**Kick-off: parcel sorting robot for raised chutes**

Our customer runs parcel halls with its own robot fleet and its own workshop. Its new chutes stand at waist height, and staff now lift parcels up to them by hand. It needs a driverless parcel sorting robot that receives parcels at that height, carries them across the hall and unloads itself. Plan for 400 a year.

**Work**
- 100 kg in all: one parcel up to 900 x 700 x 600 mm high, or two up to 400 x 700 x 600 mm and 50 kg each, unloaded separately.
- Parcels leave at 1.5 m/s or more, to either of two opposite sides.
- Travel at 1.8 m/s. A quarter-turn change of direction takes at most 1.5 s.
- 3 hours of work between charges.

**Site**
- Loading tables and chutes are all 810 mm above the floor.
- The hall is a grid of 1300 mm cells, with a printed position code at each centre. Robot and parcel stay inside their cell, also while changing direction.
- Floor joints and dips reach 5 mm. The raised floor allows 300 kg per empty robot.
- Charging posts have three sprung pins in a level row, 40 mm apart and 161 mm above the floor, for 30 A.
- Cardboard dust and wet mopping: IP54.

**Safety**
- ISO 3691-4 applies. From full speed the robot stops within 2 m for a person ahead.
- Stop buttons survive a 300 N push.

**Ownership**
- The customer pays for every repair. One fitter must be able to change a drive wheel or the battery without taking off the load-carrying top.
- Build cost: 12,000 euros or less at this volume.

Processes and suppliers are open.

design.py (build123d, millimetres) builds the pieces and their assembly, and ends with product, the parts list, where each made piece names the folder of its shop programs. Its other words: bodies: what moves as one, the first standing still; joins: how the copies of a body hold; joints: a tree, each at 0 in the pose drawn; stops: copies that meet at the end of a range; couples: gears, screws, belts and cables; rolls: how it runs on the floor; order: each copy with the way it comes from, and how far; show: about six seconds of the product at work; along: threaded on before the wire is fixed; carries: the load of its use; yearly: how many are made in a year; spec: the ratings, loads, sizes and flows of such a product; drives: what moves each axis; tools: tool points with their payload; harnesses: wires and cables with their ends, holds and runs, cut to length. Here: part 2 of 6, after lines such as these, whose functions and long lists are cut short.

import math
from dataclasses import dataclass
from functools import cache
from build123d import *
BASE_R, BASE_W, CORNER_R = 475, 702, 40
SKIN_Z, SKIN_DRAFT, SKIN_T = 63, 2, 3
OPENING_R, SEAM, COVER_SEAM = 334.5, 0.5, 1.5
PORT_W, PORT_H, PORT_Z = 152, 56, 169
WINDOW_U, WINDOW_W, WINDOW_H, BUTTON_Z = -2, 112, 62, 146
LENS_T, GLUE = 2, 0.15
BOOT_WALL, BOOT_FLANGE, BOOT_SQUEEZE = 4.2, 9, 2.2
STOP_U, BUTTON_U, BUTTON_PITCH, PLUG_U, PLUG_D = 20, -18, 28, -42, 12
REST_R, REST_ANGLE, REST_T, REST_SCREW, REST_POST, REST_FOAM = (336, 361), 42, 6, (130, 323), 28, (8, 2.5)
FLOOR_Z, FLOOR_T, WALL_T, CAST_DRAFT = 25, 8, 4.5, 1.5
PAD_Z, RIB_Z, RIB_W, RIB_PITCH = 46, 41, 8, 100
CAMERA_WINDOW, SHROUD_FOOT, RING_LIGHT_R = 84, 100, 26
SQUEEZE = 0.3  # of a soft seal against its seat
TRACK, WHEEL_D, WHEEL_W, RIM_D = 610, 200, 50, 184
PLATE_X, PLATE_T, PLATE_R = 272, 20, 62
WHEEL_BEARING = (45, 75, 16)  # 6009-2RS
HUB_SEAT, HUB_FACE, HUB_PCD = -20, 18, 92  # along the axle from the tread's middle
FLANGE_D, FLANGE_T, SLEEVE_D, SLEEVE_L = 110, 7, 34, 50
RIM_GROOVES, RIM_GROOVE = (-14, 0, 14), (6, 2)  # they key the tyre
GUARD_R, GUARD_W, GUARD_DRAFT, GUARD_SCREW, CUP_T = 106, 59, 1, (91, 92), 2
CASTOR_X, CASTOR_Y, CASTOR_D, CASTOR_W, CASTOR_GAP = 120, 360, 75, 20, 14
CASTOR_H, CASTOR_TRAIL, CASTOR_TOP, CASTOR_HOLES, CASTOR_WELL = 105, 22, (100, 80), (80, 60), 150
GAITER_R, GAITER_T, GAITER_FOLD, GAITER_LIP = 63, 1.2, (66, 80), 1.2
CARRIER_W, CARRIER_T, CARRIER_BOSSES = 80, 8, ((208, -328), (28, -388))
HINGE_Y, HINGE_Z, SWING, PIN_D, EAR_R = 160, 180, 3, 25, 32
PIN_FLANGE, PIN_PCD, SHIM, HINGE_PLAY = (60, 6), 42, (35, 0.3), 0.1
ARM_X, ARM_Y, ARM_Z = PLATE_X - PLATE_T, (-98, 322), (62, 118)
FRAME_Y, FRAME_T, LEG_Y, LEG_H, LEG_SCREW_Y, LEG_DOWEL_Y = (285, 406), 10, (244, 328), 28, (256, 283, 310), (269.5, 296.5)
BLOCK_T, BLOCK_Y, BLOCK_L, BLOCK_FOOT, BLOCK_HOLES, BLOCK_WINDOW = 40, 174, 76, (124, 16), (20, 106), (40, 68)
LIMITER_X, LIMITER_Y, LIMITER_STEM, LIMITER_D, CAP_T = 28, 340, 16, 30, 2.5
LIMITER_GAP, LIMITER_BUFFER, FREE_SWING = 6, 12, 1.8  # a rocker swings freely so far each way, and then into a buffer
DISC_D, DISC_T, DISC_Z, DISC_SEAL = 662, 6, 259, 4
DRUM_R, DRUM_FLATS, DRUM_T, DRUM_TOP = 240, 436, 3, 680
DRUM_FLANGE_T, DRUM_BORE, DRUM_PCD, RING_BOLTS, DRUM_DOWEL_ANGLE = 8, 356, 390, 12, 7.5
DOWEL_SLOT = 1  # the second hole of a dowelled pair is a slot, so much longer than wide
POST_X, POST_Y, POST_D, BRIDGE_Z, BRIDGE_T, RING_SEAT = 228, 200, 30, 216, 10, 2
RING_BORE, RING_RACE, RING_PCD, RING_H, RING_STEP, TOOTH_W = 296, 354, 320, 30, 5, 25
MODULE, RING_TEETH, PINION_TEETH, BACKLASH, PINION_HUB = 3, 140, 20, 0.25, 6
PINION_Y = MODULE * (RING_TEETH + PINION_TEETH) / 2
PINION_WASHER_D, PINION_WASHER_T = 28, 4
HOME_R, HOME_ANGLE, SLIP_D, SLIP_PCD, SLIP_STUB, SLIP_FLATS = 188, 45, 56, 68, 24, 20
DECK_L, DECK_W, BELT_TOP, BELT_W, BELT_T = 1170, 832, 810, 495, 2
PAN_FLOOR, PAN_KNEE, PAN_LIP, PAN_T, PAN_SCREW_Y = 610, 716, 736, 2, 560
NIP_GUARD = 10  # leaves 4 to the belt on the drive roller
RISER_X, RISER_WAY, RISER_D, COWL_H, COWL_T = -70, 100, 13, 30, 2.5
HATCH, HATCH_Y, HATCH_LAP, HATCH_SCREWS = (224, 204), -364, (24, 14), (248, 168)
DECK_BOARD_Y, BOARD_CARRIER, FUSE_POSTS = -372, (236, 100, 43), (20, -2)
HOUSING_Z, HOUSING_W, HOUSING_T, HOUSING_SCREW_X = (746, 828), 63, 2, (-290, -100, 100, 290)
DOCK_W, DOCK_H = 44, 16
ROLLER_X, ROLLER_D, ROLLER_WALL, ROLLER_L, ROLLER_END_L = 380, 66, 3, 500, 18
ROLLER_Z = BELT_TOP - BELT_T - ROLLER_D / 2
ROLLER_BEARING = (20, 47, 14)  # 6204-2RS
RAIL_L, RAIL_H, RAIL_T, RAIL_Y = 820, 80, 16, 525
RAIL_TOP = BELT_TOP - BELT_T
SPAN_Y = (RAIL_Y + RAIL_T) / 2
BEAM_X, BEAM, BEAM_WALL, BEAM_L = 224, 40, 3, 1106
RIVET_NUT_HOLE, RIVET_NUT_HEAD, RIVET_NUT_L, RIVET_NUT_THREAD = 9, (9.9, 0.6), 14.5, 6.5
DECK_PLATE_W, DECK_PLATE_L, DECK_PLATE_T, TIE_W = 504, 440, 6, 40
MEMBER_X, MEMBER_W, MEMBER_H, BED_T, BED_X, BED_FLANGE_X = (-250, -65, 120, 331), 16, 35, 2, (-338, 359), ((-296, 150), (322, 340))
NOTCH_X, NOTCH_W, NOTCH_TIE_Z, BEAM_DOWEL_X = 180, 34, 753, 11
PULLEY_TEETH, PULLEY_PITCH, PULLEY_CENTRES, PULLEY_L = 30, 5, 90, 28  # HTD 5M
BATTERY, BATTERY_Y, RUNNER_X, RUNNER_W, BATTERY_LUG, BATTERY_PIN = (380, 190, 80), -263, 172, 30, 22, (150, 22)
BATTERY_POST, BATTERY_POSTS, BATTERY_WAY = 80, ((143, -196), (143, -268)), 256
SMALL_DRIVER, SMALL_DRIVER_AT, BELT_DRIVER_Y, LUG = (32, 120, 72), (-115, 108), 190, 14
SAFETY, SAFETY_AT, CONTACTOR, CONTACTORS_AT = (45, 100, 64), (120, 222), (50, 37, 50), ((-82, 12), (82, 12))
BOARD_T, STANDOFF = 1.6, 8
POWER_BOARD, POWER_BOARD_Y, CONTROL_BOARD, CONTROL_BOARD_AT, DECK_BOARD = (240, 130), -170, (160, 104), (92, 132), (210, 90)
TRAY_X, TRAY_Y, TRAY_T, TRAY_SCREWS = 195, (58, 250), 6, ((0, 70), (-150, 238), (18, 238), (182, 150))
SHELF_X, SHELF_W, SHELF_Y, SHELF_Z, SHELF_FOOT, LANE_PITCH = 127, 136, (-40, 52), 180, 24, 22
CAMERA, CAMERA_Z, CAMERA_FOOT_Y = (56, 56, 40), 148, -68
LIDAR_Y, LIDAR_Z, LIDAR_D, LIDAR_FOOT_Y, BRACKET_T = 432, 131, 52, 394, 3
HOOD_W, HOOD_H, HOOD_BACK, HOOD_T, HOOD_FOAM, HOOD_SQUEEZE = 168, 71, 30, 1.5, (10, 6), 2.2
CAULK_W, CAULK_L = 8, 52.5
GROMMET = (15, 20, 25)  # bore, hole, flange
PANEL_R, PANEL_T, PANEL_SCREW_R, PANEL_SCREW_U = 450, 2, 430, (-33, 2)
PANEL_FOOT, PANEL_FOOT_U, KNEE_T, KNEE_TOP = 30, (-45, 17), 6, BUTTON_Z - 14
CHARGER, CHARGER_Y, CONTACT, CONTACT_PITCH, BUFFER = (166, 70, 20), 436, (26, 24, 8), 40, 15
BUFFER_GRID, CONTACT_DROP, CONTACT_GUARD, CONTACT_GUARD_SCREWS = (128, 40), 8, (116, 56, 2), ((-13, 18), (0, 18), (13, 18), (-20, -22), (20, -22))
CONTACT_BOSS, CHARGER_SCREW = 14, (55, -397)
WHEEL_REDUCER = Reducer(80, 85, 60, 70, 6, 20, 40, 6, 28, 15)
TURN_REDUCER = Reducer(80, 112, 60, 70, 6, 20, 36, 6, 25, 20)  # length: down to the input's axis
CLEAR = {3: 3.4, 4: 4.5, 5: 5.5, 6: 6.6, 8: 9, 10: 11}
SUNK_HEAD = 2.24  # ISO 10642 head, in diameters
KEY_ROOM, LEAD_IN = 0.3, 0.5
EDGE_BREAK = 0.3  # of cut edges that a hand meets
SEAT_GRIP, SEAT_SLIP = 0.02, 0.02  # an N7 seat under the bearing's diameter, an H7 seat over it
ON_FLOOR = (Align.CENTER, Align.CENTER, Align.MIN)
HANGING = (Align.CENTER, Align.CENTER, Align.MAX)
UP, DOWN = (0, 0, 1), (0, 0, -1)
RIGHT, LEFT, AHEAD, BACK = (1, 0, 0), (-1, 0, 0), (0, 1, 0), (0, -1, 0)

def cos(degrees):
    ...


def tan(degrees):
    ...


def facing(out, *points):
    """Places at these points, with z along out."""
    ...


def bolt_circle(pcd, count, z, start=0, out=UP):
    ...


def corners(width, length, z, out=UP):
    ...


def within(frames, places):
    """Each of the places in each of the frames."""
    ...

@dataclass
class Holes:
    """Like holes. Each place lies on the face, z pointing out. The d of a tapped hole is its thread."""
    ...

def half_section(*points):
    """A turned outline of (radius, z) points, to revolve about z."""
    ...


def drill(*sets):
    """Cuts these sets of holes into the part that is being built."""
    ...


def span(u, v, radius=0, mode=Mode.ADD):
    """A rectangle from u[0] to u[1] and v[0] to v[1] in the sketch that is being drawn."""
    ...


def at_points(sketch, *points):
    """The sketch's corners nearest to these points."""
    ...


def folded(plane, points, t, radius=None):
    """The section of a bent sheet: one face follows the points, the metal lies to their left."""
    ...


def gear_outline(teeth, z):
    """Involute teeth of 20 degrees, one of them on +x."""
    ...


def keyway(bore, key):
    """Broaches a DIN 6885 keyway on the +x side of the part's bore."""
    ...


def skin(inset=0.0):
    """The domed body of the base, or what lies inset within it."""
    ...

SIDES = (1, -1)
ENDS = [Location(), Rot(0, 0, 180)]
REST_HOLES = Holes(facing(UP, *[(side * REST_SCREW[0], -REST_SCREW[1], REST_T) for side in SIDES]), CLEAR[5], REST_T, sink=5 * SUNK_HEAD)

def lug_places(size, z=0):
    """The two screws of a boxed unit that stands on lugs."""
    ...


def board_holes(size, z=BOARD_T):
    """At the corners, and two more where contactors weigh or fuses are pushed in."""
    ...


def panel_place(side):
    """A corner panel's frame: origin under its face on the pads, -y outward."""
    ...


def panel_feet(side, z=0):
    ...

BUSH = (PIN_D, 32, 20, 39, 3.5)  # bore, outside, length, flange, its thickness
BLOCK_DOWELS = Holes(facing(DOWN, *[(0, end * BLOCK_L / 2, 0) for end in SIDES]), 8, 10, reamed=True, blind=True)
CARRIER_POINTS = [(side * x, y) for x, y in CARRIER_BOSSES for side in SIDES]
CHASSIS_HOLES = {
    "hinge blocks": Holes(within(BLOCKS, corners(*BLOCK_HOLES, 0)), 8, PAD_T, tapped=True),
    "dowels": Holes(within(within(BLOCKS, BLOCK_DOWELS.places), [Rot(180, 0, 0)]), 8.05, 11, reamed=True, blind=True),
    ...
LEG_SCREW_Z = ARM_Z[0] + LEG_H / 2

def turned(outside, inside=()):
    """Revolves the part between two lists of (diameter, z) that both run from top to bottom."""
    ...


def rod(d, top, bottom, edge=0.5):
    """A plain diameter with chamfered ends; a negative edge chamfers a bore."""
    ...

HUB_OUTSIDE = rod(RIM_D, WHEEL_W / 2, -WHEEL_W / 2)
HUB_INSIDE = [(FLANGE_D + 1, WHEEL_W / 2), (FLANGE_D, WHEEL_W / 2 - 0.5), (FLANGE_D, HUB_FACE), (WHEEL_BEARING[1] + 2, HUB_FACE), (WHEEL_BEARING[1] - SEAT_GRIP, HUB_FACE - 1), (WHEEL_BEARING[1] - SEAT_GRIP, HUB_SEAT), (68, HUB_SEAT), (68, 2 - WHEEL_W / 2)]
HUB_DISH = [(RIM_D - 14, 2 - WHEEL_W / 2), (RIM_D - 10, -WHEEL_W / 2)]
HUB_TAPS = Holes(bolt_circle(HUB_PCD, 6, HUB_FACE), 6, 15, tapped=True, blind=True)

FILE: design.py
HUB_WINDOWS = Holes(bolt_circle(140, 6, WHEEL_W / 2, 30), 24, WHEEL_W - 2)


def rim_grooves():
    width, depth = RIM_GROOVE
    with BuildSketch(Plane.XZ) as grooves:
        for z in RIM_GROOVES:
            span((RIM_D / 2 - depth, RIM_D / 2), (z - width / 2, z + width / 2))
    return grooves.sketch


def make_wheel_hub():
    with BuildPart() as hub:
        turned(HUB_OUTSIDE, HUB_INSIDE + HUB_DISH)
        revolve(rim_grooves(), Axis.Z, mode=Mode.SUBTRACT)
        drill(HUB_TAPS, HUB_WINDOWS)
    return hub.part


def make_tyre():
    half, r = WHEEL_W / 2 - 1, WHEEL_D / 2
    with BuildPart() as tyre:
        with BuildSketch(Plane.XZ) as section:
            Polygon((RIM_D / 2, -half), (r - 0.5, -half), (r, 0), (r - 0.5, half), (RIM_D / 2, half), align=None)
            fillet(at_points(section, (r, half), (r, -half)), 3)
        revolve(axis=Axis.Z)
        revolve(rim_grooves(), Axis.Z)
    return tyre.part


CLAMP_RING_T = HUB_FACE - HUB_SEAT - 2 * WHEEL_BEARING[2]
CLAMP_RING = (rod(WHEEL_BEARING[1] - 0.1, CLAMP_RING_T, 0, 0.3), rod(67, CLAMP_RING_T, 0, -0.3))


def make_clamp_ring():
    with BuildPart() as ring:
        turned(*CLAMP_RING)
    return ring.part


FLANGE_OUTSIDE = rod(FLANGE_D - 0.05, FLANGE_T, 0) + [(SLEEVE_D, 0), (SLEEVE_D, 1 - SLEEVE_L), (SLEEVE_D - 2, -SLEEVE_L)]
FLANGE_INSIDE = rod(WHEEL_REDUCER.shaft, FLANGE_T, -SLEEVE_L, -0.5)
FLANGE_HOLES = Holes(bolt_circle(HUB_PCD, 6, FLANGE_T), CLEAR[6], FLANGE_T, sink=6 * SUNK_HEAD)


def make_drive_flange():
    with BuildPart() as flange:
        turned(FLANGE_OUTSIDE, FLANGE_INSIDE)
        keyway(WHEEL_REDUCER.shaft, WHEEL_REDUCER.key)
        drill(FLANGE_HOLES)
    return flange.part


# ---------------------------------------------------------------- castor carrier, castor arms and the rockers' hinges

CASTOR_PAIR = [Pos(side * CASTOR_X, 0) for side in SIDES]
CARRIER_TAPS = Holes(within(CASTOR_PAIR, corners(*CASTOR_HOLES, CARRIER_T)), 8, CARRIER_T, tapped=True)
CARRIER_HOLES = Holes(facing(UP, *[(x, y + CASTOR_Y, CARRIER_T) for x, y in CARRIER_POINTS]), CLEAR[8], CARRIER_T)
CARRIER_CHARGER_TAPS = Holes(facing(UP, *[(side * CHARGER_SCREW[0], CHARGER_SCREW[1] + CASTOR_Y, CARRIER_T) for side in SIDES]), 6, CARRIER_T, tapped=True)


GAITER_MOUTH = FLOOR_Z - GAITER_T - CASTOR_H


def gaiter_body(inset=0.0):
    """The body of a castor's hood, which hangs from z = 0, or what lies inset within it."""
    low, high = (z - CASTOR_H for z in GAITER_FOLD)
    well = CASTOR_WELL / 2 + SQUEEZE - inset
    inner, middle = GAITER_R + 1 - inset, GAITER_R + 4.5 + inset
    with BuildPart() as body:
        with BuildSketch(Plane.XZ) as section:
            with BuildLine():
                Polyline((0, GAITER_MOUTH), (0, -inset), (inner - 1, -inset), (inner, low))
                SagittaArc((inner, low), (middle, low), (inner - middle) / 2)
                Line((middle, low), (middle + 0.5, high))
                SagittaArc((middle + 0.5, high), (well - 1, high), (well - middle - 1.5) / 2)
                Polyline((well - 1, high), (well, GAITER_MOUTH + FLOOR_T + 2 * GAITER_T), (well, GAITER_MOUTH), (0, GAITER_MOUTH))
            make_face()
            fillet(at_points(section, (inner, 0)), 2 * GAITER_T - inset)
        revolve(axis=Axis.Z)
    return body.part


def gaiter_lips():
    """Two beads that hold the floor between them."""
    with BuildPart() as lips:
        with BuildSketch(Plane.XZ):
            for z in (GAITER_MOUTH, GAITER_MOUTH + GAITER_T + FLOOR_T):
                span((CASTOR_WELL / 2, CASTOR_WELL / 2 + GAITER_LIP), (z, z + GAITER_T))
        revolve(axis=Axis.Z)
    return lips.part


def make_castor_hood():
    """A rubber gaiter from a castor's plate down to its well in the floor; its fold rolls as the rocker swings."""
    with BuildPart() as hood:
        add([gaiter_body(), gaiter_lips()])
        add(gaiter_body(GAITER_T), mode=Mode.SUBTRACT)
        with BuildSketch():
            RectangleRounded(CASTOR_TOP[0] + 1, CASTOR_TOP[1] + 1, 9)
        extrude(amount=-GAITER_T, mode=Mode.SUBTRACT)
    return hood.part


def make_castor_carrier():
    with BuildPart() as carrier:
        with BuildSketch() as outline:
            Rectangle(2 * CARRIER_BOSSES[0][0] + 30, CARRIER_W + 12)
            chamfer(outline.vertices().group_by(Axis.Y)[0], 58)
            fillet(outline.vertices(), 8)
        extrude(amount=CARRIER_T)
        drill(CARRIER_TAPS, CARRIER_CHARGER_TAPS, CARRIER_HOLES)
    return carrier.part


LEG_STOCK = 0.6  # milled off the bent leg, so that it lies square to the castor's seat


def on_leg(side, *ys):
    """Places on the inner face of a castor arm's leg."""
    return facing((-side, 0, 0), *[(side * (ARM_X + LEG_STOCK - FRAME_T), y, LEG_SCREW_Z) for y in ys])


def arm_holes(side):
    return {
        "castor": Holes(within([Pos(side * CASTOR_X, CASTOR_Y, CASTOR_H)], corners(*CASTOR_HOLES, FRAME_T)), 8, FRAME_T, tapped=True),
        "screws": Holes(on_leg(side, *LEG_SCREW_Y), CLEAR[10], FRAME_T),
        "dowels": Holes(on_leg(side, *LEG_DOWEL_Y), 8.05, FRAME_T, reamed=True),
    }


def arm_blank(side):
    """A castor arm as it is bent; it is drawn where it stands in the robot."""
    top, leg, (back, front) = CASTOR_H + FRAME_T, ARM_X + LEG_STOCK, FRAME_Y
    seat, tip = CASTOR_TOP[0] / 2 + 8, LIMITER_D / 2 + 6
    with BuildPart() as arm:
        extrude(folded(Plane.XZ, [(leg, ARM_Z[0]), (leg, top), (0, top)], FRAME_T, 12), amount=front, both=True)
        with BuildSketch() as outline:  # swept back behind the corner panel, and clear of the turn motor
            Polygon(
                (PLATE_X, LEG_Y[0]), (PLATE_X, LEG_Y[1]), (ARM_X - 28, LEG_Y[1]), (CASTOR_X + seat, front), (CASTOR_X - seat, front), (LIMITER_X - tip, LIMITER_Y + tip),
                (LIMITER_X - tip, LIMITER_Y - tip), (CASTOR_X - seat, back), (ARM_X - 42, back), (ARM_X - 42, LEG_Y[0]), align=None,
            )
            fillet(outline.vertices(), 8)
            with Locations((LIMITER_X, LIMITER_Y)):
                SlotOverall(LIMITER_STEM + 11, LIMITER_STEM + 3, rotation=90, mode=Mode.SUBTRACT)
        extrude(amount=top, mode=Mode.INTERSECT)
        if side < 0:
            mirror(about=Plane.YZ, mode=Mode.REPLACE)
    return arm.part


def castor_arm(side):
    with BuildPart() as arm:
        add(arm_blank(side))
        split(bisect_by=Plane((side * ARM_X, 0, 0), z_dir=(-side, 0, 0)))
        drill(*arm_holes(side).values())
    return arm.part


def make_right_castor_arm():
    return castor_arm(1)


def make_left_castor_arm():
    return castor_arm(-1)


BLOCK_H = BRIDGE_Z - PAD_Z
BLOCK_BORE = Holes([facing((side, 0, 0), (side * BLOCK_T / 2, HINGE_Y - BLOCK_Y, HINGE_Z - PAD_Z))[0] for side in SIDES], BUSH[1], BLOCK_T / 2, reamed=True, sink=BUSH[1] + 2 * LEAD_IN)
BLOCK_FEET = Holes(corners(*BLOCK_HOLES, BLOCK_FOOT[1]), CLEAR[8], BLOCK_FOOT[1])
BLOCK_TAP = Holes(facing(UP, (0, POST_Y - BLOCK_Y, BLOCK_H)), 10, 20, tapped=True, blind=True)


def block_outline():
    length, height = BLOCK_FOOT
    with BuildSketch(Plane.YZ) as outline:
        span((-BLOCK_L / 2, BLOCK_L / 2), (0, BLOCK_H))
        span((-length / 2, length / 2), (0, height))
        fillet(at_points(outline, *[(end * BLOCK_L / 2, height) for end in SIDES]), 8.2)
        with Locations((0, 2 * height)):
            RectangleRounded(*BLOCK_WINDOW, 12, align=(Align.CENTER, Align.MIN), mode=Mode.SUBTRACT)
    return outline.sketch


def make_hinge_block():
    """A front post of the bridge. One bore holds both bushes of a rocker, so they are in line."""
    with BuildPart() as block:
        extrude(block_outline(), amount=BLOCK_T / 2, both=True)
        drill(BLOCK_BORE, BLOCK_FEET, BLOCK_DOWELS, BLOCK_TAP)
    return block.part


PIN_L = PLATE_X - POST_X + BLOCK_T / 2 + BUSH[4] + HINGE_PLAY
PIN_HEAD = rod(PIN_FLANGE[0], PIN_FLANGE[1], 0)
PIN_SHANK = [(PIN_D - 0.04, 0), (PIN_D - 0.04, 1 - PIN_L), (PIN_D - 2, -PIN_L)]
PIN_HOLES = Holes(bolt_circle(PIN_PCD, 4, PIN_FLANGE[1], 45), CLEAR[6], PIN_FLANGE[1], sink=6 * SUNK_HEAD)
PIN_TAP = Holes(facing(DOWN, (0, 0, -PIN_L)), 10, 20, tapped=True, blind=True)
POST_FLATS, POST_GRIP = 27, 12


def spanner_flats(across, low, high):
    with BuildSketch(Plane.XY.offset(low)) as flats:
        for side in SIDES:
            span((-across, across), (side * across / 2, side * across))
    extrude(flats.sketch, amount=high - low, mode=Mode.SUBTRACT)


def make_hinge_pin():
    with BuildPart() as pin:
        turned(PIN_HEAD + PIN_SHANK)
        drill(PIN_HOLES, PIN_TAP)
    return pin.part


LIMITER_LIFT = LIMITER_GAP + LIMITER_BUFFER
POST_SHOULDER, POST_TOP = CASTOR_H - LIMITER_LIFT - PAD_Z, CASTOR_H + FRAME_T + LIMITER_LIFT - PAD_Z
LIMITER_POST = ([(LIMITER_STEM - 1, POST_TOP), (LIMITER_STEM, POST_TOP - 0.5), (LIMITER_STEM, POST_SHOULDER), (LIMITER_D, POST_SHOULDER), (LIMITER_D, 0)], [(CLEAR[10], POST_TOP), (CLEAR[10], 0)])


def make_limiter_post():
    with BuildPart() as post:
        turned(*LIMITER_POST)
    return post.part


def make_block(size):
    with BuildPart() as block:
        Box(*size, align=ON_FLOOR)
    return block.part


def make_tube(outside, bore, length):
    with BuildPart() as tube:
        Cylinder(outside / 2, length, align=ON_FLOOR)
        Cylinder(bore / 2, length, align=ON_FLOOR, mode=Mode.SUBTRACT)
    return tube.part


# ---------------------------------------------------------------- brackets and panels of the base

CAMERA_SEAT = CAMERA_Z - PAD_Z
CAMERA_FOOT_HOLES = Holes(facing(UP, *[(side * 18, CAMERA_FOOT_Y, BRACKET_T) for side in SIDES]), CLEAR[5], BRACKET_T)
CAMERA_HOLES = Holes(facing(UP, *[(side * 16, 0, CAMERA_SEAT + BRACKET_T) for side in SIDES]), CLEAR[4], BRACKET_T)


def make_camera_bracket():
    heel = CAMERA_FOOT_Y + 18
    with BuildPart() as bracket:
        extrude(folded(Plane.YZ, [(CAMERA_FOOT_Y - 9, 0), (heel, 0), (heel, CAMERA_SEAT), (16, CAMERA_SEAT)], BRACKET_T), amount=CAMERA[0] / 2, both=True)
        drill(CAMERA_FOOT_HOLES, CAMERA_HOLES)
    return bracket.part


SHROUD_H = CAMERA_Z - CAMERA[2] - FLOOR_Z - FLOOR_T


def shroud_body(inset=0.0):
    with BuildPart() as body:
        for z, width in ((0, CAMERA_WINDOW + 2 * CUP_T), (SHROUD_H - inset, CAMERA[0] + 2 * CUP_T)):
            with BuildSketch(Plane.XY.offset(z)):
                RectangleRounded(width - 2 * inset, width - 2 * inset, 14 - inset)
        loft()
        if not inset:
            with BuildSketch():
                RectangleRounded(SHROUD_FOOT, SHROUD_FOOT, 18)
            extrude(amount=CUP_T, taper=1)
    return body.part


def make_camera_shroud():
    """Shuts the floor's window off from the base and grips the ring light. The sealed camera looks down through open air and is wiped from below."""
    with BuildPart() as shroud:
        add(shroud_body())
        add(shroud_body(CUP_T), mode=Mode.SUBTRACT)
        Cylinder(RING_LIGHT_R - SQUEEZE, 3 * SHROUD_H, mode=Mode.SUBTRACT)
    return shroud.part


LIDAR_REACH, LIDAR_SHELF = LIDAR_Y - LIDAR_FOOT_Y, LIDAR_Z - HOOD_T - PAD_Z - BRACKET_T
LIDAR_FOOT_HOLES = Holes(facing(UP, *[(side * 18, 0, BRACKET_T) for side in SIDES]), CLEAR[5], BRACKET_T)
LIDAR_HOLES = Holes(facing(DOWN, *[(side * 18, LIDAR_REACH, LIDAR_SHELF) for side in SIDES]), CLEAR[4], BRACKET_T)


def make_lidar_bracket():
    with BuildPart() as bracket:
        extrude(folded(Plane.YZ, [(-9, 0), (18, 0), (18, LIDAR_SHELF), (LIDAR_REACH + 22, LIDAR_SHELF)], BRACKET_T), amount=28, both=True)
        drill(LIDAR_FOOT_HOLES, LIDAR_HOLES)
    return bracket.part


HOOD_WAY = Holes([Plane.YZ.offset(HOOD_W / 2).location * Pos(0, 20)], GROMMET[1], HOOD_T)
HOOD_SEAMS = [
    Plane((side * (HOOD_W / 2 - HOOD_T), HOOD_T - HOOD_BACK, z), x_dir=leg, z_dir=AHEAD).location for side, z, leg in ((-1, 0, UP), (-1, HOOD_H, RIGHT), (1, HOOD_H, DOWN), (1, 0, LEFT))
]


def behind_fascia(inset):
    """What lies inside the fascia's round end by so much, in the lidar's frame."""
    r, half = BASE_R - SKIN_T - inset - (LIDAR_Z - SKIN_Z) * tan(SKIN_DRAFT), 2 * HOOD_H
    with BuildPart() as room:
        with Locations((0, -LIDAR_Y)):
            Cone(r + half * tan(SKIN_DRAFT), r - half * tan(SKIN_DRAFT), 2 * half)
    return room.part


def make_lidar_hood():  # shuts the base off behind the window; its corners butt and are caulked
    back, side, bend = HOOD_T - HOOD_BACK, HOOD_W / 2 - HOOD_T, 2 * HOOD_T
    with BuildPart() as hood:
        extrude(folded(Plane.YZ, [(HOOD_H, 0), (back, 0), (back, HOOD_H), (HOOD_H, HOOD_H)], HOOD_T), amount=side - bend, both=True)
        extrude(folded(Plane.XY.offset(bend), [(side, HOOD_H), (side, back), (-side, back), (-side, HOOD_H)], HOOD_T), amount=HOOD_H - 2 * bend, dir=UP)
        with BuildSketch(Plane.XZ.offset(-back - bend - 1)):
            for z in (-HOOD_T, HOOD_H):
                span((0.2 - side, side - 0.2), (z, z + HOOD_T))
            for x in (side, -HOOD_W / 2):
                span((x, x + HOOD_T), (0.2, HOOD_H - 0.2))
        extrude(amount=-HOOD_H)
        add(behind_fascia(HOOD_FOAM[1] - HOOD_SQUEEZE), mode=Mode.INTERSECT)
        drill(HOOD_WAY, Holes(within([Pos(0, -LIDAR_REACH, -LIDAR_SHELF - HOOD_T)], LIDAR_HOLES.places), CLEAR[4], HOOD_T))
    return hood.part


def make_hood_caulk():  # a bead in each corner of the hood
    with BuildPart() as bead:
        with BuildSketch():
            Polygon((0, 0), (CAULK_W, 0), (0, CAULK_W), align=None)
        extrude(amount=CAULK_L)
        fillet(bead.edges().group_by(Axis.Z)[0].sort_by(SortBy.LENGTH)[:2], HOOD_T)
    return bead.part


def make_hood_gasket():  # foam round the lidar's window, against the hood's rim
    width, depth = HOOD_FOAM
    with BuildPart() as gasket:
        with BuildSketch(Plane.XZ):
            with Locations((0, HOOD_H / 2 + 2)):
                RectangleRounded(HOOD_W + width, HOOD_H + width, 3)
                RectangleRounded(HOOD_W - width, HOOD_H - width, 3, mode=Mode.SUBTRACT)
        extrude(amount=-HOOD_H)
        add(behind_fascia(0), mode=Mode.INTERSECT)
        add(behind_fascia(depth), mode=Mode.SUBTRACT)
    return gasket.part


CHARGER_BASE = (0, CARRIER_BOSSES[1][1], CASTOR_H + CARRIER_T)
CHARGER_BACK, CHARGER_RISE = BUFFER - CHARGER_Y - CHARGER_BASE[1], PORT_Z - CHARGER_BASE[2]
BUFFER_HOLES = Holes(within([Pos(0, CHARGER_BACK, CHARGER_RISE) * Rot(90, 0, 0)], corners(*BUFFER_GRID, 0)), CLEAR[4], BRACKET_T)
CHARGER_FEET = Holes(facing(UP, *[(side * CHARGER_SCREW[0], CHARGER_SCREW[1] - CHARGER_BASE[1], BRACKET_T) for side in SIDES]), CLEAR[6], BRACKET_T)


def make_charger_bracket():  # two screws free it, and it hangs outside on its lead while the battery is changed
    with BuildPart() as bracket:
        extrude(folded(Plane.YZ, [(CHARGER_BACK, CHARGER_RISE + 30), (CHARGER_BACK, 0), (15, 0)], BRACKET_T), amount=BUFFER_GRID[0] / 2 + 12, both=True)
        with BuildSketch(Plane.XZ):
            with Locations((0, CHARGER_RISE - 4)):
                RectangleRounded(2 * CONTACT_PITCH + 26, 44, 6)
        extrude(amount=50, mode=Mode.SUBTRACT)
        drill(BUFFER_HOLES, CHARGER_FEET, Holes(facing(UP, *[(side * CARRIER_BOSSES[1][0], 0, BRACKET_T) for side in SIDES]), 14, BRACKET_T))  # the carrier's screw heads locate it
    return bracket.part


CONTACT_POINTS = [(k * CONTACT_PITCH, -CONTACT_DROP) for k in (-1, 0, 1)]
CONTACT_SEAT = CHARGER[2] - CONTACT[2]
CONTACT_BOSS_L = CONTACT_SEAT + 2
CHARGER_HOLES = Holes(corners(*BUFFER_GRID, CHARGER[2]), CLEAR[4], CHARGER[2], counterbore=(8, 4))
CHARGER_TAPS = Holes(facing(UP, *[(x, y, CHARGER[2]) for x, y in CONTACT_GUARD_SCREWS]), 3, 9, tapped=True, blind=True)
CONTACT_HOLES = Holes(facing(UP, *[(x, y, CONTACT_SEAT) for x, y in CONTACT_POINTS]), CONTACT_BOSS + 0.5, CONTACT_SEAT)
CONTACT_TAP = Holes(facing(DOWN, (0, 0, -CONTACT_BOSS_L)), 5, 11, tapped=True, blind=True)


def make_charging_block():
    with BuildPart() as block:
        Box(*CHARGER, align=ON_FLOOR)
        with BuildSketch(Plane.XY.offset(CONTACT_SEAT)):
            with Locations(*CONTACT_POINTS):
                RectangleRounded(CONTACT[0] + 0.3, CONTACT[1] + 0.3, 4.5)
        extrude(amount=CHARGER[2], mode=Mode.SUBTRACT)
        drill(CHARGER_HOLES, CHARGER_TAPS, CONTACT_HOLES)
    return block.part


def make_charging_contact():
    with BuildPart() as contact:
        with BuildSketch():
            RectangleRounded(*CONTACT[:2], 4.5)
        extrude(amount=CONTACT[2])
        Cylinder(CONTACT_BOSS / 2, CONTACT_BOSS_L, align=HANGING)  # passes the block, so the cable's lug lies on copper
        drill(CONTACT_TAP)
    return contact.part


def make_contact_guard():
    """Keeps the contacts in their pockets and stands before them, so that nothing flat bridges two."""
    length, width, t = CONTACT_GUARD
    with BuildPart() as guard:
        with BuildSketch():
            RectangleRounded(length, width, 3)
            with Locations(*CONTACT_POINTS):
                RectangleRounded(CONTACT[0] - 2, CONTACT[1] - 2, 3.5, mode=Mode.SUBTRACT)
        extrude(amount=t)
        drill(Holes(CHARGER_TAPS.seats(t - CHARGER[2]), CLEAR[3], t))
    return guard.part


CHARGER_PLACE = Pos(0, -CHARGER_Y, PORT_Z) * Rot(90, 0, 0)
CHARGER_FACE = CHARGER_PLACE * Pos(0, 0, CHARGER[2])


def make_port_boot():  # seals the fascia's port to the charging block
    inside, outside = (RectangleRounded(PORT_W + 2 * grow, PORT_H + 2 * grow, 5 + grow) for grow in (1, 1 + BOOT_WALL))
    with BuildPart() as boot:
        extrude(outside, amount=CHARGER[2], taper=1)
        extrude(inside, amount=CHARGER[2], taper=-1, mode=Mode.SUBTRACT)
        add(skin(SKIN_T - BOOT_SQUEEZE / 2).moved(CHARGER_FACE.inverse()), mode=Mode.INTERSECT)
    return boot.part


def on_panel(*points):
    """Places on a corner panel's face, from (along it, height above the floor)."""
    return [Pos(u, 0, z - PAD_Z) * Rot(90, 0, 0) for u, z in points]


STOP_HOLE = Holes(on_panel((STOP_U, BUTTON_Z)), 16.2, PANEL_T)  # IEC 60947-5-1, 16 mm
BUTTON_HOLES = Holes(on_panel(*[(BUTTON_U, BUTTON_Z + side * BUTTON_PITCH / 2) for side in SIDES]), 19.2, PANEL_T)
SOUNDER_HOLE = Holes(on_panel((-STOP_U - 10, BUTTON_Z)), 22.3, PANEL_T)  # IEC 60947-5-1, 22 mm
PLUG_HOLE = Holes(on_panel((PLUG_U, BUTTON_Z)), PLUG_D, PANEL_T)
LED_U, LED_Z, LED_W, LED_T = (-74, 82), (80, 205), 8, 3
LED_LEAD = (LED_U[0] + 10, LED_Z[1] - LED_W / 2)


def corner_panel(side, *holes):
    with BuildPart() as panel:
        extrude(folded(Plane.YZ, [(0, LED_Z[1] + 2 - PAD_Z), (0, 0), (PANEL_FOOT, 0)], PANEL_T), amount=100, both=True)
        with BuildSketch(Plane.XZ) as face:
            span((side * (LED_U[0] - 2), side * (LED_U[1] + 1)), (LED_Z[0] - PAD_Z, LED_Z[1] + 2 - PAD_Z), 10)
            span([side * u for u in PANEL_FOOT_U], (0, LED_Z[0]))
            fillet(at_points(face, *[(side * u, LED_Z[0] - PAD_Z) for u in PANEL_SCREW_U]), 5)
        extrude(amount=-50, mode=Mode.INTERSECT)
        drill(*holes, Holes(panel_feet(side, PANEL_T), CLEAR[5], PANEL_T), Holes(on_panel((side * LED_LEAD[0], LED_LEAD[1])), 6, PANEL_T))
    return panel.part


def make_button_panel():
    return corner_panel(1, STOP_HOLE, BUTTON_HOLES, PLUG_HOLE)


def make_sounder_panel():
    return corner_panel(-1, SOUNDER_HOLE, Holes(on_panel((18, BUTTON_Z + 14), (18, BUTTON_Z - 14), (42, BUTTON_Z)), 16.2, PANEL_T))


KNEE_HOLES = Holes(panel_feet(1, PANEL_T + KNEE_T), CLEAR[5], KNEE_T)


def make_panel_knee():  # takes a blow on the stop button down to the chassis
    (left, right), top = PANEL_FOOT_U, KNEE_TOP - PAD_Z
    with BuildPart() as knee:
        extrude(folded(Plane.YZ, [(PANEL_T, top), (PANEL_T, PANEL_T), (PANEL_FOOT, PANEL_T)], KNEE_T), amount=100, both=True)
        with BuildSketch(Plane.XZ) as face:
            Polygon((left, 0), (right, 0), (right, top / 2), (STOP_U + 14, top), (STOP_U - 16, top), (left, top / 2), align=None)
            fillet(face.vertices().sort_by(Axis.Y)[2:], 4)
        extrude(amount=-50, mode=Mode.INTERSECT)
        drill(KNEE_HOLES)
    return knee.part


BOOT_SEAT = on_panel((WINDOW_U, BUTTON_Z))[0]


def make_window_boot():  # seals the fascia's window to the button panel
    def outline(grow):
        return RectangleRounded(WINDOW_W + 2 * grow, WINDOW_H + 2 * grow, 12 + grow, mode=Mode.PRIVATE)

    inside, outside, flange = outline(1), outline(1 + BOOT_WALL), outline(1 + BOOT_FLANGE)
    with BuildPart() as boot:
        extrude(outside, amount=BASE_R - PANEL_R, taper=1)
        extrude(flange, amount=PANEL_T, taper=1)
        extrude(inside, amount=BASE_R - PANEL_R, taper=-1, mode=Mode.SUBTRACT)
        add(skin(SKIN_T - BOOT_SQUEEZE).moved((panel_place(1) * BOOT_SEAT).inverse()), mode=Mode.INTERSECT)
    return boot.part


CONTROL_BOARD_PLACE = Pos(*CONTROL_BOARD_AT, PAD_Z + TRAY_T + STANDOFF)
TURN_DRIVER_PLACE, SAFETY_PLACE = [Pos(*at, PAD_Z + TRAY_T) * Rot(0, 0, 90) for at in (SMALL_DRIVER_AT, SAFETY_AT)]
DECK_SOCKETS = {"J5": (-86, 35), "J8": (-42, 35), "J2": (48, 35), "J6": (86, 35), "J7": (0, -35)}  # right-angle Micro-Fit 3.0
FUSE_PEGS, AUX_FUSE_PEG, BELT_FUSE_PEGS = [(x, 24) for x in (-42, -14, 14, 42)], (32, -40), [(x, 16) for x in (-11, 29)]  # ATO blade fuse holders


def make_board(size, fuse_pegs=(), socket_pegs=()):
    pegs = [Holes(facing(UP, (*peg, BOARD_T)), d, BOARD_T) for d, points in ((2.4, fuse_pegs), (3, socket_pegs)) for peg in points]
    with BuildPart() as board:
        Box(*size, BOARD_T, align=ON_FLOOR)
        drill(Holes(board_holes(size), 3.2, BOARD_T), *pegs)
    return board.part


def make_power_board():
    return make_board(POWER_BOARD, [*FUSE_PEGS, AUX_FUSE_PEG])


def make_control_board():
    return make_board(CONTROL_BOARD)


def make_deck_board():  # with holes for its sockets' pegs
    pegs = [(x + side * (0.75 * len(PINS["Deck board"][ref]) - 3.65), y + math.copysign(5.8, y)) for ref, (x, y) in DECK_SOCKETS.items() for side in SIDES]
    return make_board(DECK_BOARD, BELT_FUSE_PEGS, pegs)


TRAY_PLACE = Pos(0, 0, PAD_Z)
SHELVES = [Pos(side * SHELF_X, 0, PAD_Z + TRAY_T) for side in SIDES]
SHELF_HOLES = Holes(facing(UP, *[(side * (SHELF_W / 2 - 18), SHELF_Y[1] + SHELF_FOOT - 9, PANEL_T) for side in SIDES]), CLEAR[4], PANEL_T)
TRAY_UNIT_SEATS = within([TURN_DRIVER_PLACE], lug_places(SMALL_DRIVER)) + within([SAFETY_PLACE], lug_places(SAFETY))
TRAY_BOARD_TAPS = Holes(within([TRAY_PLACE.inverse() * CONTROL_BOARD_PLACE], board_holes(CONTROL_BOARD, -STANDOFF)), 3, TRAY_T, tapped=True)
TRAY_DRIVER_TAPS = Holes(within([TRAY_PLACE.inverse()], TRAY_UNIT_SEATS + within(SHELVES, SHELF_HOLES.seats(-PANEL_T))), 4, TRAY_T, tapped=True)


def make_electronics_tray():
    with BuildPart() as tray:
        with BuildSketch():
            span((-TRAY_X, TRAY_X), TRAY_Y, 8)
        extrude(amount=TRAY_T)
        drill(TRAY_BOARD_TAPS, TRAY_DRIVER_TAPS, Holes(facing(UP, *[(x, y, TRAY_T) for x, y in TRAY_SCREWS]), CLEAR[5], TRAY_T))
    return tray.part


def make_loom_shelf():  # carries the looms over a wheel motor, so that none hangs on the bridge
    (back, front), under = SHELF_Y, SHELF_Z - PAD_Z - TRAY_T - PANEL_T
    with BuildPart() as shelf:
        extrude(folded(Plane.YZ, [(back, under), (front, under), (front, 0), (front + SHELF_FOOT, 0)], PANEL_T), amount=SHELF_W / 2, both=True)
        drill(SHELF_HOLES)
    return shelf.part


BATTERY_TRAY = Pos(0, BATTERY_Y, PAD_Z + BATTERY_POST)
BATTERY_PLACE = BATTERY_TRAY * Pos(0, 0, BRACKET_T)
BATTERY_TRAY_HOLES = Holes(within([BATTERY_TRAY.inverse()], CHASSIS_HOLES["battery"].seats(BATTERY_POST + BRACKET_T)), CLEAR[6], BRACKET_T)

BATTERY_TAPS = Holes(facing(UP, *[(side * RUNNER_X, -(BATTERY[1] + BATTERY_LUG) / 2, BRACKET_T) for side in SIDES]), 5, BRACKET_T, tapped=True)


def make_battery_tray():
    """The battery slides between its lips until two pins enter its end; with the battery out, the fuses lie open below."""
    lip, end, mouth = BATTERY[0] / 2 + 1.5 + BRACKET_T, BATTERY[1] / 2 + 0.5 + BRACKET_T, -BATTERY[1] / 2 - BATTERY_LUG
    pins = Holes(facing((0, 1, 0), *[(side * BATTERY_PIN[0], end, BRACKET_T + BATTERY_PIN[1]) for side in SIDES]), 9, BRACKET_T)
    with BuildPart() as tray:
        extrude(folded(Plane.XZ.offset(-mouth), [(-lip, 22), (-lip, 0), (lip, 0), (lip, 22)], BRACKET_T), amount=end - mouth - 3 * BRACKET_T, dir=(0, 1, 0))
        extrude(folded(Plane.YZ, [(mouth, 0), (end, 0), (end, 40)], BRACKET_T), amount=lip - 3 * BRACKET_T, both=True)
        with BuildSketch():
            span((-BATTERY_WAY / 2, BATTERY_WAY / 2), (2 * mouth, end - 22), 15)
        extrude(amount=BRACKET_T, mode=Mode.SUBTRACT)
        drill(BATTERY_TRAY_HOLES, BATTERY_TAPS, pins)
    return tray.part


# ---------------------------------------------------------------- turntable and pedestal

POST_H, POST_STUD = BRIDGE_Z - PAD_Z, 20
POST_OUTSIDE = rod(POST_D, POST_H, 0) + [(12, 0), (12, 1.5 - POST_STUD), (9, -POST_STUD)]
POST_RELIEF = (9.4, 3)
POST_TAP = Holes(facing(UP, (0, 0, POST_H)), 10, 20, tapped=True, blind=True)


def make_bridge_post():
    with BuildPart() as post:
        turned(POST_OUTSIDE)
        with BuildSketch():
            Circle(POST_D / 2)
            Circle(POST_RELIEF[0] / 2, mode=Mode.SUBTRACT)
        extrude(amount=-POST_RELIEF[1], mode=Mode.SUBTRACT)
        spanner_flats(POST_FLATS, POST_H - POST_GRIP, POST_H)
        drill(POST_TAP)
    return post.part


BRIDGE_HOLES = Holes(corners(2 * POST_X, 2 * POST_Y, BRIDGE_T), CLEAR[10], BRIDGE_T)
BRIDGE_RING_TAPS = Holes(bolt_circle(RING_PCD, RING_BOLTS, BRIDGE_T - RING_SEAT), 8, BRIDGE_T - RING_SEAT, tapped=True)
BRIDGE_SLIP_TAPS = Holes(bolt_circle(SLIP_PCD, 4, BRIDGE_T, 45), 4, BRIDGE_T, tapped=True)
BRIDGE_REST_TAPS = Holes(within(ENDS, REST_HOLES.seats(BRIDGE_T - REST_T)), 5, BRIDGE_T, tapped=True)
BRIDGE_REDUCER_HOLES = Holes(within([Pos(0, PINION_Y)], bolt_circle(TURN_REDUCER.pcd, 4, BRIDGE_T, 45)), CLEAR[6], BRIDGE_T, sink=6 * SUNK_HEAD)
# The ring's spigot and the reducer's pilot are cut in one set-up; they fix the gears' centres within 0.1.
BRIDGE_PILOT = Holes(facing(UP, (0, PINION_Y, BRIDGE_T)), TURN_REDUCER.pilot, BRIDGE_T)
RING_SPIGOT, RING_RECESS = RING_BORE - 0.06, RING_RACE + 2
BRIDGE_HOME_TAP = Holes(bolt_circle(2 * HOME_R, 1, BRIDGE_T, HOME_ANGLE), 12, BRIDGE_T, tapped=True, fine=1)


def spoke_windows(inner, outer, spoke):
    """Four windows between diagonal spokes."""
    with BuildSketch() as windows:
        Circle(outer)
        Circle(inner, mode=Mode.SUBTRACT)
        for angle in (45, -45):
            Rectangle(3 * outer, spoke, rotation=angle, mode=Mode.SUBTRACT)
        fillet([v for v in windows.vertices() if abs(v.Y) > 1], 8)
    return windows.sketch


def bridge_outline():
    edge, tongue, (horn_x, horn_y), horn = POST_Y + 22, TURN_REDUCER.d / 2 + 12, REST_SCREW, 18
    with BuildSketch() as outline:
        RectangleRounded(2 * POST_X + 44, 2 * edge, 22)
        span((-tongue, tongue), (0, PINION_Y + tongue), 25)
        with GridLocations(2 * horn_x, 0, 2, 1):  # horns that carry the covers' rests
            RectangleRounded(2 * horn, 2 * horn_y + 24, 12)
        fillet([v for v in outline.vertices() if abs(abs(v.Y) - edge) < 0.01 and abs(v.X) < POST_X - 1], 15)
        with GridLocations(2 * POST_X + 100, 0, 2, 1):
            RectangleRounded(160, 2 * POST_Y - 100, 40, mode=Mode.SUBTRACT)
        add(spoke_windows(48, RING_BORE / 2 - 12, 18), mode=Mode.SUBTRACT)
        Circle(SLIP_D / 2 + 0.15, mode=Mode.SUBTRACT)
    return outline.sketch


def make_bridge():
    spigot, seat = RING_SPIGOT / 2, BRIDGE_T - RING_SEAT
    with BuildPart() as bridge:
        extrude(bridge_outline(), amount=BRIDGE_T)
        recess = half_section((spigot - LEAD_IN, BRIDGE_T), (spigot, BRIDGE_T - LEAD_IN), (spigot, seat), (RING_RECESS / 2, seat), (RING_RECESS / 2, BRIDGE_T))
        revolve(recess, Axis.Z, mode=Mode.SUBTRACT)
        drill(BRIDGE_HOLES, BRIDGE_RING_TAPS, BRIDGE_SLIP_TAPS, BRIDGE_REST_TAPS, BRIDGE_REDUCER_HOLES, BRIDGE_PILOT, BRIDGE_HOME_TAP)
    return bridge.part


def drum_dowels(t, d=8.05):
    """Two reamed holes through a plate of the turning stack, for the dowels that centre and clock it."""
    return Holes(bolt_circle(DRUM_PCD, 2, t, DRUM_DOWEL_ANGLE), d, t, reamed=True)


def dowel_slot():
    """Where a plate slips over the dowels, the second hole is a slot toward the first. In a weldment both are cut after welding."""
    with BuildSketch() as slot:
        with PolarLocations(DRUM_PCD / 2, 1, DRUM_DOWEL_ANGLE + 180):
            SlotCenterToCenter(DOWEL_SLOT, drum_dowels(0).d)
    return slot.sketch


PINION_L = PINION_HUB + TOOTH_W
PINION_BLANK = [(MODULE * (PINION_TEETH + 2), PINION_L), (MODULE * (PINION_TEETH + 2), PINION_HUB), (40, PINION_HUB), (40, 0.5), (39, 0)]
PINION_BORE = rod(TURN_REDUCER.shaft, PINION_L, 0, -0.3)


def make_pinion():
    with BuildPart() as pinion:
        extrude(gear_outline(PINION_TEETH, PINION_HUB), amount=TOOTH_W, dir=UP)
        turned(PINION_BLANK[2:])
        revolve(half_section((0, PINION_L), *[(d / 2, z) for d, z in PINION_BORE], (0, 0)), Axis.Z, mode=Mode.SUBTRACT)
        keyway(TURN_REDUCER.shaft, TURN_REDUCER.key)
    return pinion.part


PINION_WASHER_HOLE = Holes(facing(UP, (0, 0, PINION_WASHER_T)), CLEAR[5], PINION_WASHER_T, sink=5 * SUNK_HEAD)


def make_pinion_washer():  # its screw is sunk to pass under the disc
    with BuildPart() as washer:
        Cylinder(PINION_WASHER_D / 2, PINION_WASHER_T, align=ON_FLOOR)
        drill(PINION_WASHER_HOLE)
    return washer.part


DISC_HOLES = Holes(bolt_circle(DRUM_PCD, RING_BOLTS, DISC_T), CLEAR[8], DISC_T)


def disc_blank():
    with BuildPart() as disc:
        with BuildSketch():
            Circle(DISC_D / 2)
            add(spoke_windows(35, DRUM_BORE / 2, 20), mode=Mode.SUBTRACT)
        extrude(amount=DISC_T)
        with BuildSketch():  # drives the slip ring loosely by its flats
            Circle(SLIP_STUB / 2 + 0.8)
            Rectangle(SLIP_FLATS + 1.6, 2 * SLIP_STUB, mode=Mode.INTERSECT)
        extrude(amount=DISC_T, mode=Mode.SUBTRACT)
        drill(DISC_HOLES)
    return disc.part


def make_disc():
    with BuildPart() as disc:
        add(disc_blank())
        chamfer(disc.faces().sort_by(Axis.Z)[-1].outer_wire().edges(), EDGE_BREAK)
        drill(drum_dowels(DISC_T))
        extrude(dowel_slot(), amount=DISC_T, mode=Mode.SUBTRACT)
    return disc.part


def make_disc_seal():  # the covers' edge presses it in by 0.5
    return make_tube(DISC_D + 2 * DISC_SEAL, DISC_D + 2 * GLUE, DISC_T)


DRUM_Z = DISC_Z + DISC_T
DRUM_H = DRUM_TOP - DRUM_Z
DRUM_ANGLE = math.degrees(math.asin((DRUM_FLATS / 2 - DRUM_T) / (DRUM_R - DRUM_T)))
DRUM_PANEL_W = 2 * (DRUM_R - DRUM_T) * cos(DRUM_ANGLE)
FOOT_HOLES = Holes(bolt_circle(DRUM_PCD, RING_BOLTS, DRUM_FLANGE_T), CLEAR[8], DRUM_FLANGE_T)
HEAD_TAPS = Holes(bolt_circle(DRUM_PCD, RING_BOLTS, DRUM_FLANGE_T, 15), 8, DRUM_FLANGE_T, tapped=True)
HEAD_DOWELS, HEAD_WAYS = drum_dowels(DRUM_FLANGE_T, 8), Holes(FOOT_HOLES.places, 16, DRUM_FLANGE_T)


def make_pedestal_shell():
    with BuildPart() as shell:
        with BuildSketch(Plane.XZ.rotated((0, 0, -90 - DRUM_ANGLE))):
            span((DRUM_R - DRUM_T, DRUM_R), (0, DRUM_H))
        revolve(axis=Axis.Z, revolution_arc=2 * DRUM_ANGLE)
    return shell.part


def make_pedestal_panel():
    with BuildPart() as panel:
        Box(DRUM_T, DRUM_PANEL_W, DRUM_H, align=(Align.MAX, Align.CENTER, Align.MIN))
    return panel.part


def pedestal_flange(*holes, t=DRUM_FLANGE_T):
    with BuildPart() as flange:
        with BuildSketch():
            Circle(DRUM_R - DRUM_T - 0.15)
            Rectangle(DRUM_FLATS - 2 * DRUM_T - 0.3, 2 * DRUM_R, mode=Mode.INTERSECT)
            Circle(DRUM_BORE / 2, mode=Mode.SUBTRACT)
        extrude(amount=t)
        drill(*holes)
    return flange.part


def make_pedestal_foot():  # faced after welding
    with BuildPart() as foot:
        add(pedestal_flange(FOOT_HOLES, drum_dowels(DRUM_FLANGE_T)))
        extrude(dowel_slot(), amount=DRUM_FLANGE_T, mode=Mode.SUBTRACT)
    return foot.part


def make_pedestal_head():  # with holes through which a driver reaches the foot's screws
    return pedestal_flange(HEAD_TAPS, HEAD_DOWELS, HEAD_WAYS)


# ---------------------------------------------------------------- deck

DECK_PLATE_Z = DRUM_TOP + PAN_T
BEAM_Z = DECK_PLATE_Z + DECK_PLATE_T
PAN_PROFILE = [(-DECK_W / 2, PAN_LIP - DRUM_TOP), (-DECK_W / 2, PAN_KNEE - DRUM_TOP), (-PAN_FLOOR / 2, 0), (PAN_FLOOR / 2, 0), (DECK_W / 2, PAN_KNEE - DRUM_TOP), (DECK_W / 2, PAN_LIP - DRUM_TOP)]
PAN_HOLES = Holes(corners(2 * BEAM_X, 2 * PAN_SCREW_Y, 0, DOWN), CLEAR[6], PAN_T)
DECK_HOLES = Holes(bolt_circle(DRUM_PCD, RING_BOLTS, DECK_PLATE_T, 15), CLEAR[8], DECK_PLATE_T)
HATCH_PLACE = Pos(0, HATCH_Y, DRUM_TOP - PAN_T)
HATCH_HOLES = Holes(corners(*HATCH_SCREWS, 0, DOWN), CLEAR[4], PAN_T)
HATCH_NUT_HOLES = Holes(within([Pos(0, HATCH_Y)], corners(*HATCH_SCREWS, PAN_T)), 5.4, PAN_T)
BOARD_CARRIER_PLACE = Pos(0, DECK_BOARD_Y, DECK_PLATE_Z)
DECK_BOARD_PLACE = BOARD_CARRIER_PLACE * Pos(0, 0, BOARD_CARRIER[2] - STANDOFF) * Rot(0, 180, 0)  # its plugs and fuses face the hatch
DECK_BOARD_TAPS = Holes(board_holes(DECK_BOARD, BOARD_CARRIER[2] + BRACKET_T), 3, BRACKET_T, tapped=True)
TIE_TAPS = Holes(facing(UP, *[(side * BEAM_X, 0, DECK_PLATE_T) for side in SIDES]), 6, DECK_PLATE_T, tapped=True)
BEAM_HOLES = Holes(facing(UP, *[(0, end * y, BEAM) for end in SIDES for y in (RAIL_T / 2, RAIL_Y + RAIL_T / 2)]), RIVET_NUT_HOLE, BEAM_WALL, sink=RIVET_NUT_HEAD[0] + 2 * RIVET_NUT_HEAD[1])
BEAM_WAYS = Holes(facing((1, 0, 0), (BEAM / 2, 0, BEAM / 2)), GROMMET[1], BEAM)
BEAM_DOWELS = Holes(facing(UP, *[(BEAM_DOWEL_X, end * RAIL_T / 2, BEAM) for end in SIDES]), 6, BEAM, reamed=True)


def underpan_blank():
    (x, z), guard = PAN_PROFILE[-1], NIP_GUARD
    cheek_y, cheek_top = RAIL_Y + SEAM, HOUSING_Z[0] - SEAM - DRUM_TOP
    idlers = [(side * (x - PAN_T / 2), side * SPAN_Y) for side in SIDES]
    with BuildPart() as pan:
        extrude(folded(Plane.XZ, [(guard - x, z + guard), *PAN_PROFILE, (x - guard, z + guard)], PAN_T, 3), amount=DECK_L / 2 - PAN_T, both=True)
        with BuildSketch(Plane.XY.offset(z - 3)):  # the lips turn in only along the drive rollers
            Rectangle(2 * DECK_W, 2 * DECK_L)
            with GridLocations(0, 2 * SPAN_Y, 1, 2):
                Rectangle(3 * DECK_W, ROLLER_L + 4, mode=Mode.SUBTRACT)
            with Locations(*idlers):
                Rectangle(4 * guard, ROLLER_L + 4)
        extrude(amount=3 * guard, mode=Mode.SUBTRACT)
        with BuildSketch(Plane.XY.offset(z - 3)):  # the idlers carry their own guards over a plain edge
            with Locations(*idlers):
                Rectangle(PAN_T, ROLLER_L + 4)
        extrude(amount=3)
        with BuildSketch(Plane.XY.offset(z - 3)):  # beyond them the sides rise to the housings' caps and shut the pulleys in
            for side, end in ((side, end) for side in SIDES for end in SIDES):
                span((side * (x - PAN_T), side * x), (end * cheek_y, end * (DECK_L / 2 - PAN_T)))
        extrude(amount=cheek_top - z + 3)
        with BuildSketch():  # the riser's way and the hatch
            Circle(DRUM_BORE / 2)
            with Locations((0, HATCH_Y)):
                RectangleRounded(*HATCH, 12)
        extrude(amount=PAN_T, mode=Mode.SUBTRACT)
        with Locations(*[(side * DECK_W / 2, 0, PAN_LIP - DRUM_TOP) for side in SIDES]):
            Box(4 * guard, DOCK_W + 1, 2 * DOCK_H, mode=Mode.SUBTRACT)
        drill(PAN_HOLES, DECK_HOLES, HATCH_NUT_HOLES, Holes(drum_dowels(PAN_T).places, CLEAR[8], PAN_T))
    return pan.part


def underpan_rim(pan):
    """The upper edges of its sides and of the lips, which a hand meets."""
    tops = pan.faces().filter_by(Plane.XY).filter_by_position(Axis.Z, PAN_LIP - DRUM_TOP - SEAM, HOUSING_Z[0] - DRUM_TOP)
    return tops.edges().filter_by(Axis.Y), pan.edges().filter_by(Axis.Y).group_by(Axis.Z)[-1]


def make_underpan():
    with BuildPart() as pan:
        add(underpan_blank())
        sides, lips = underpan_rim(pan)
        chamfer(sides + lips, EDGE_BREAK)
    return pan.part


def make_hatch():
    with BuildPart() as hatch:
        with BuildSketch():
            RectangleRounded(HATCH[0] + 2 * HATCH_LAP[0], HATCH[1] + 2 * HATCH_LAP[1], 12)
        extrude(amount=PAN_T)
        drill(HATCH_HOLES)
    return hatch.part


def make_board_carrier():  # spans the hatch
    half, length, height = BOARD_CARRIER[0] / 2, *BOARD_CARRIER[1:]
    with BuildPart() as carrier:
        extrude(folded(Plane.XZ, [(-half, 0), (-half, height), (half, height), (half, 0)], BRACKET_T), amount=length / 2, both=True)
        drill(DECK_BOARD_TAPS)
    return carrier.part


def underpan_end_outline():
    top = HOUSING_Z[0] - SEAM - DRUM_TOP
    with BuildSketch() as outline:
        Polygon((-DECK_W / 2, top), *PAN_PROFILE[1:-1], (DECK_W / 2, top), align=None)
        fillet(at_points(outline, *PAN_PROFILE[1:-1]), 3 + PAN_T)
        fillet(outline.vertices().group_by(Axis.Y)[-1], 2)
    return outline.sketch


def make_underpan_end():
    with BuildPart() as end:
        extrude(underpan_end_outline(), amount=PAN_T)
        chamfer(end.edges().group_by(Axis.Z)[-1], EDGE_BREAK)
    return end.part


def deck_plate_blank():
    with BuildPart() as plate:
        with BuildSketch():
            RectangleRounded(DECK_PLATE_W, DECK_PLATE_L, 6)
            with Locations((RISER_X, 0)):  # the riser loom comes up here
                Circle(RISER_WAY / 2, mode=Mode.SUBTRACT)
        extrude(amount=DECK_PLATE_T)
        drill(DECK_HOLES)
    return plate.part


def make_deck_plate():
    with BuildPart() as plate:
        add(deck_plate_blank())
        drill(drum_dowels(DECK_PLATE_T))
        extrude(dowel_slot(), amount=DECK_PLATE_T, mode=Mode.SUBTRACT)
    return plate.part


COWL_WAY = Holes(facing((0, -1, 0), (0, -RISER_WAY / 2, COWL_H / 2)), RISER_D, 3 * COWL_T)


def cowl_body(inset=0.0):
    r, top = RISER_WAY / 2 + SQUEEZE - inset, COWL_H - inset
    flange = [(r, COWL_T)] if inset else [(r, COWL_T), (r + 8, COWL_T), (r + 8, 0), (r, 0)]
    with BuildPart() as body:
        revolve(half_section((0, top), (r - 1.5, top), *flange, (r, -DECK_PLATE_T), (0, -DECK_PLATE_T)), Axis.Z)
        fillet(body.edges().group_by(Axis.Z)[-1], 2 * COWL_T - inset)
    return body.part


def make_riser_cowl():  # plugs the deck plate; the loom leaves sideways, through a hole that grips it
    with BuildPart() as cowl:
        add(cowl_body())
        add(cowl_body(COWL_T), mode=Mode.SUBTRACT)
        drill(COWL_WAY)
    return cowl.part


def make_deck_beam():
    with BuildPart() as beam:
        with BuildSketch(Plane.XZ):
            with Locations((0, BEAM / 2)):
                RectangleRounded(BEAM, BEAM, 2 * BEAM_WALL)
                RectangleRounded(BEAM - 2 * BEAM_WALL, BEAM - 2 * BEAM_WALL, BEAM_WALL, mode=Mode.SUBTRACT)
        extrude(amount=BEAM_L / 2, both=True)
        drill(BEAM_HOLES, BEAM_WAYS, BEAM_DOWELS)
    return beam.part


def make_deck_tie():
    with BuildPart() as tie:
        with BuildSketch():
            span((-DECK_PLATE_W / 2, DECK_PLATE_W / 2), (-10, TIE_W - 10), 6)
        extrude(amount=DECK_PLATE_T)
        drill(TIE_TAPS)
    return tie.part


# A rail lies with x along the belt, y up from the rollers' axes, and z = 0 on its face toward the deck's end.
RAIL_UP = RAIL_TOP - ROLLER_Z
RAIL_DOWN = RAIL_UP - RAIL_H
MOTOR_X = ROLLER_X - PULLEY_CENTRES
MEMBER_SCREWS = [RAIL_UP - BED_T - drop for drop in (13, 27)]
AXLE_FLATS, END_PLAY, ROLLER_SEAT = 16, 0.4, ROLLER_BEARING[1] - SEAT_GRIP / 2  # M7
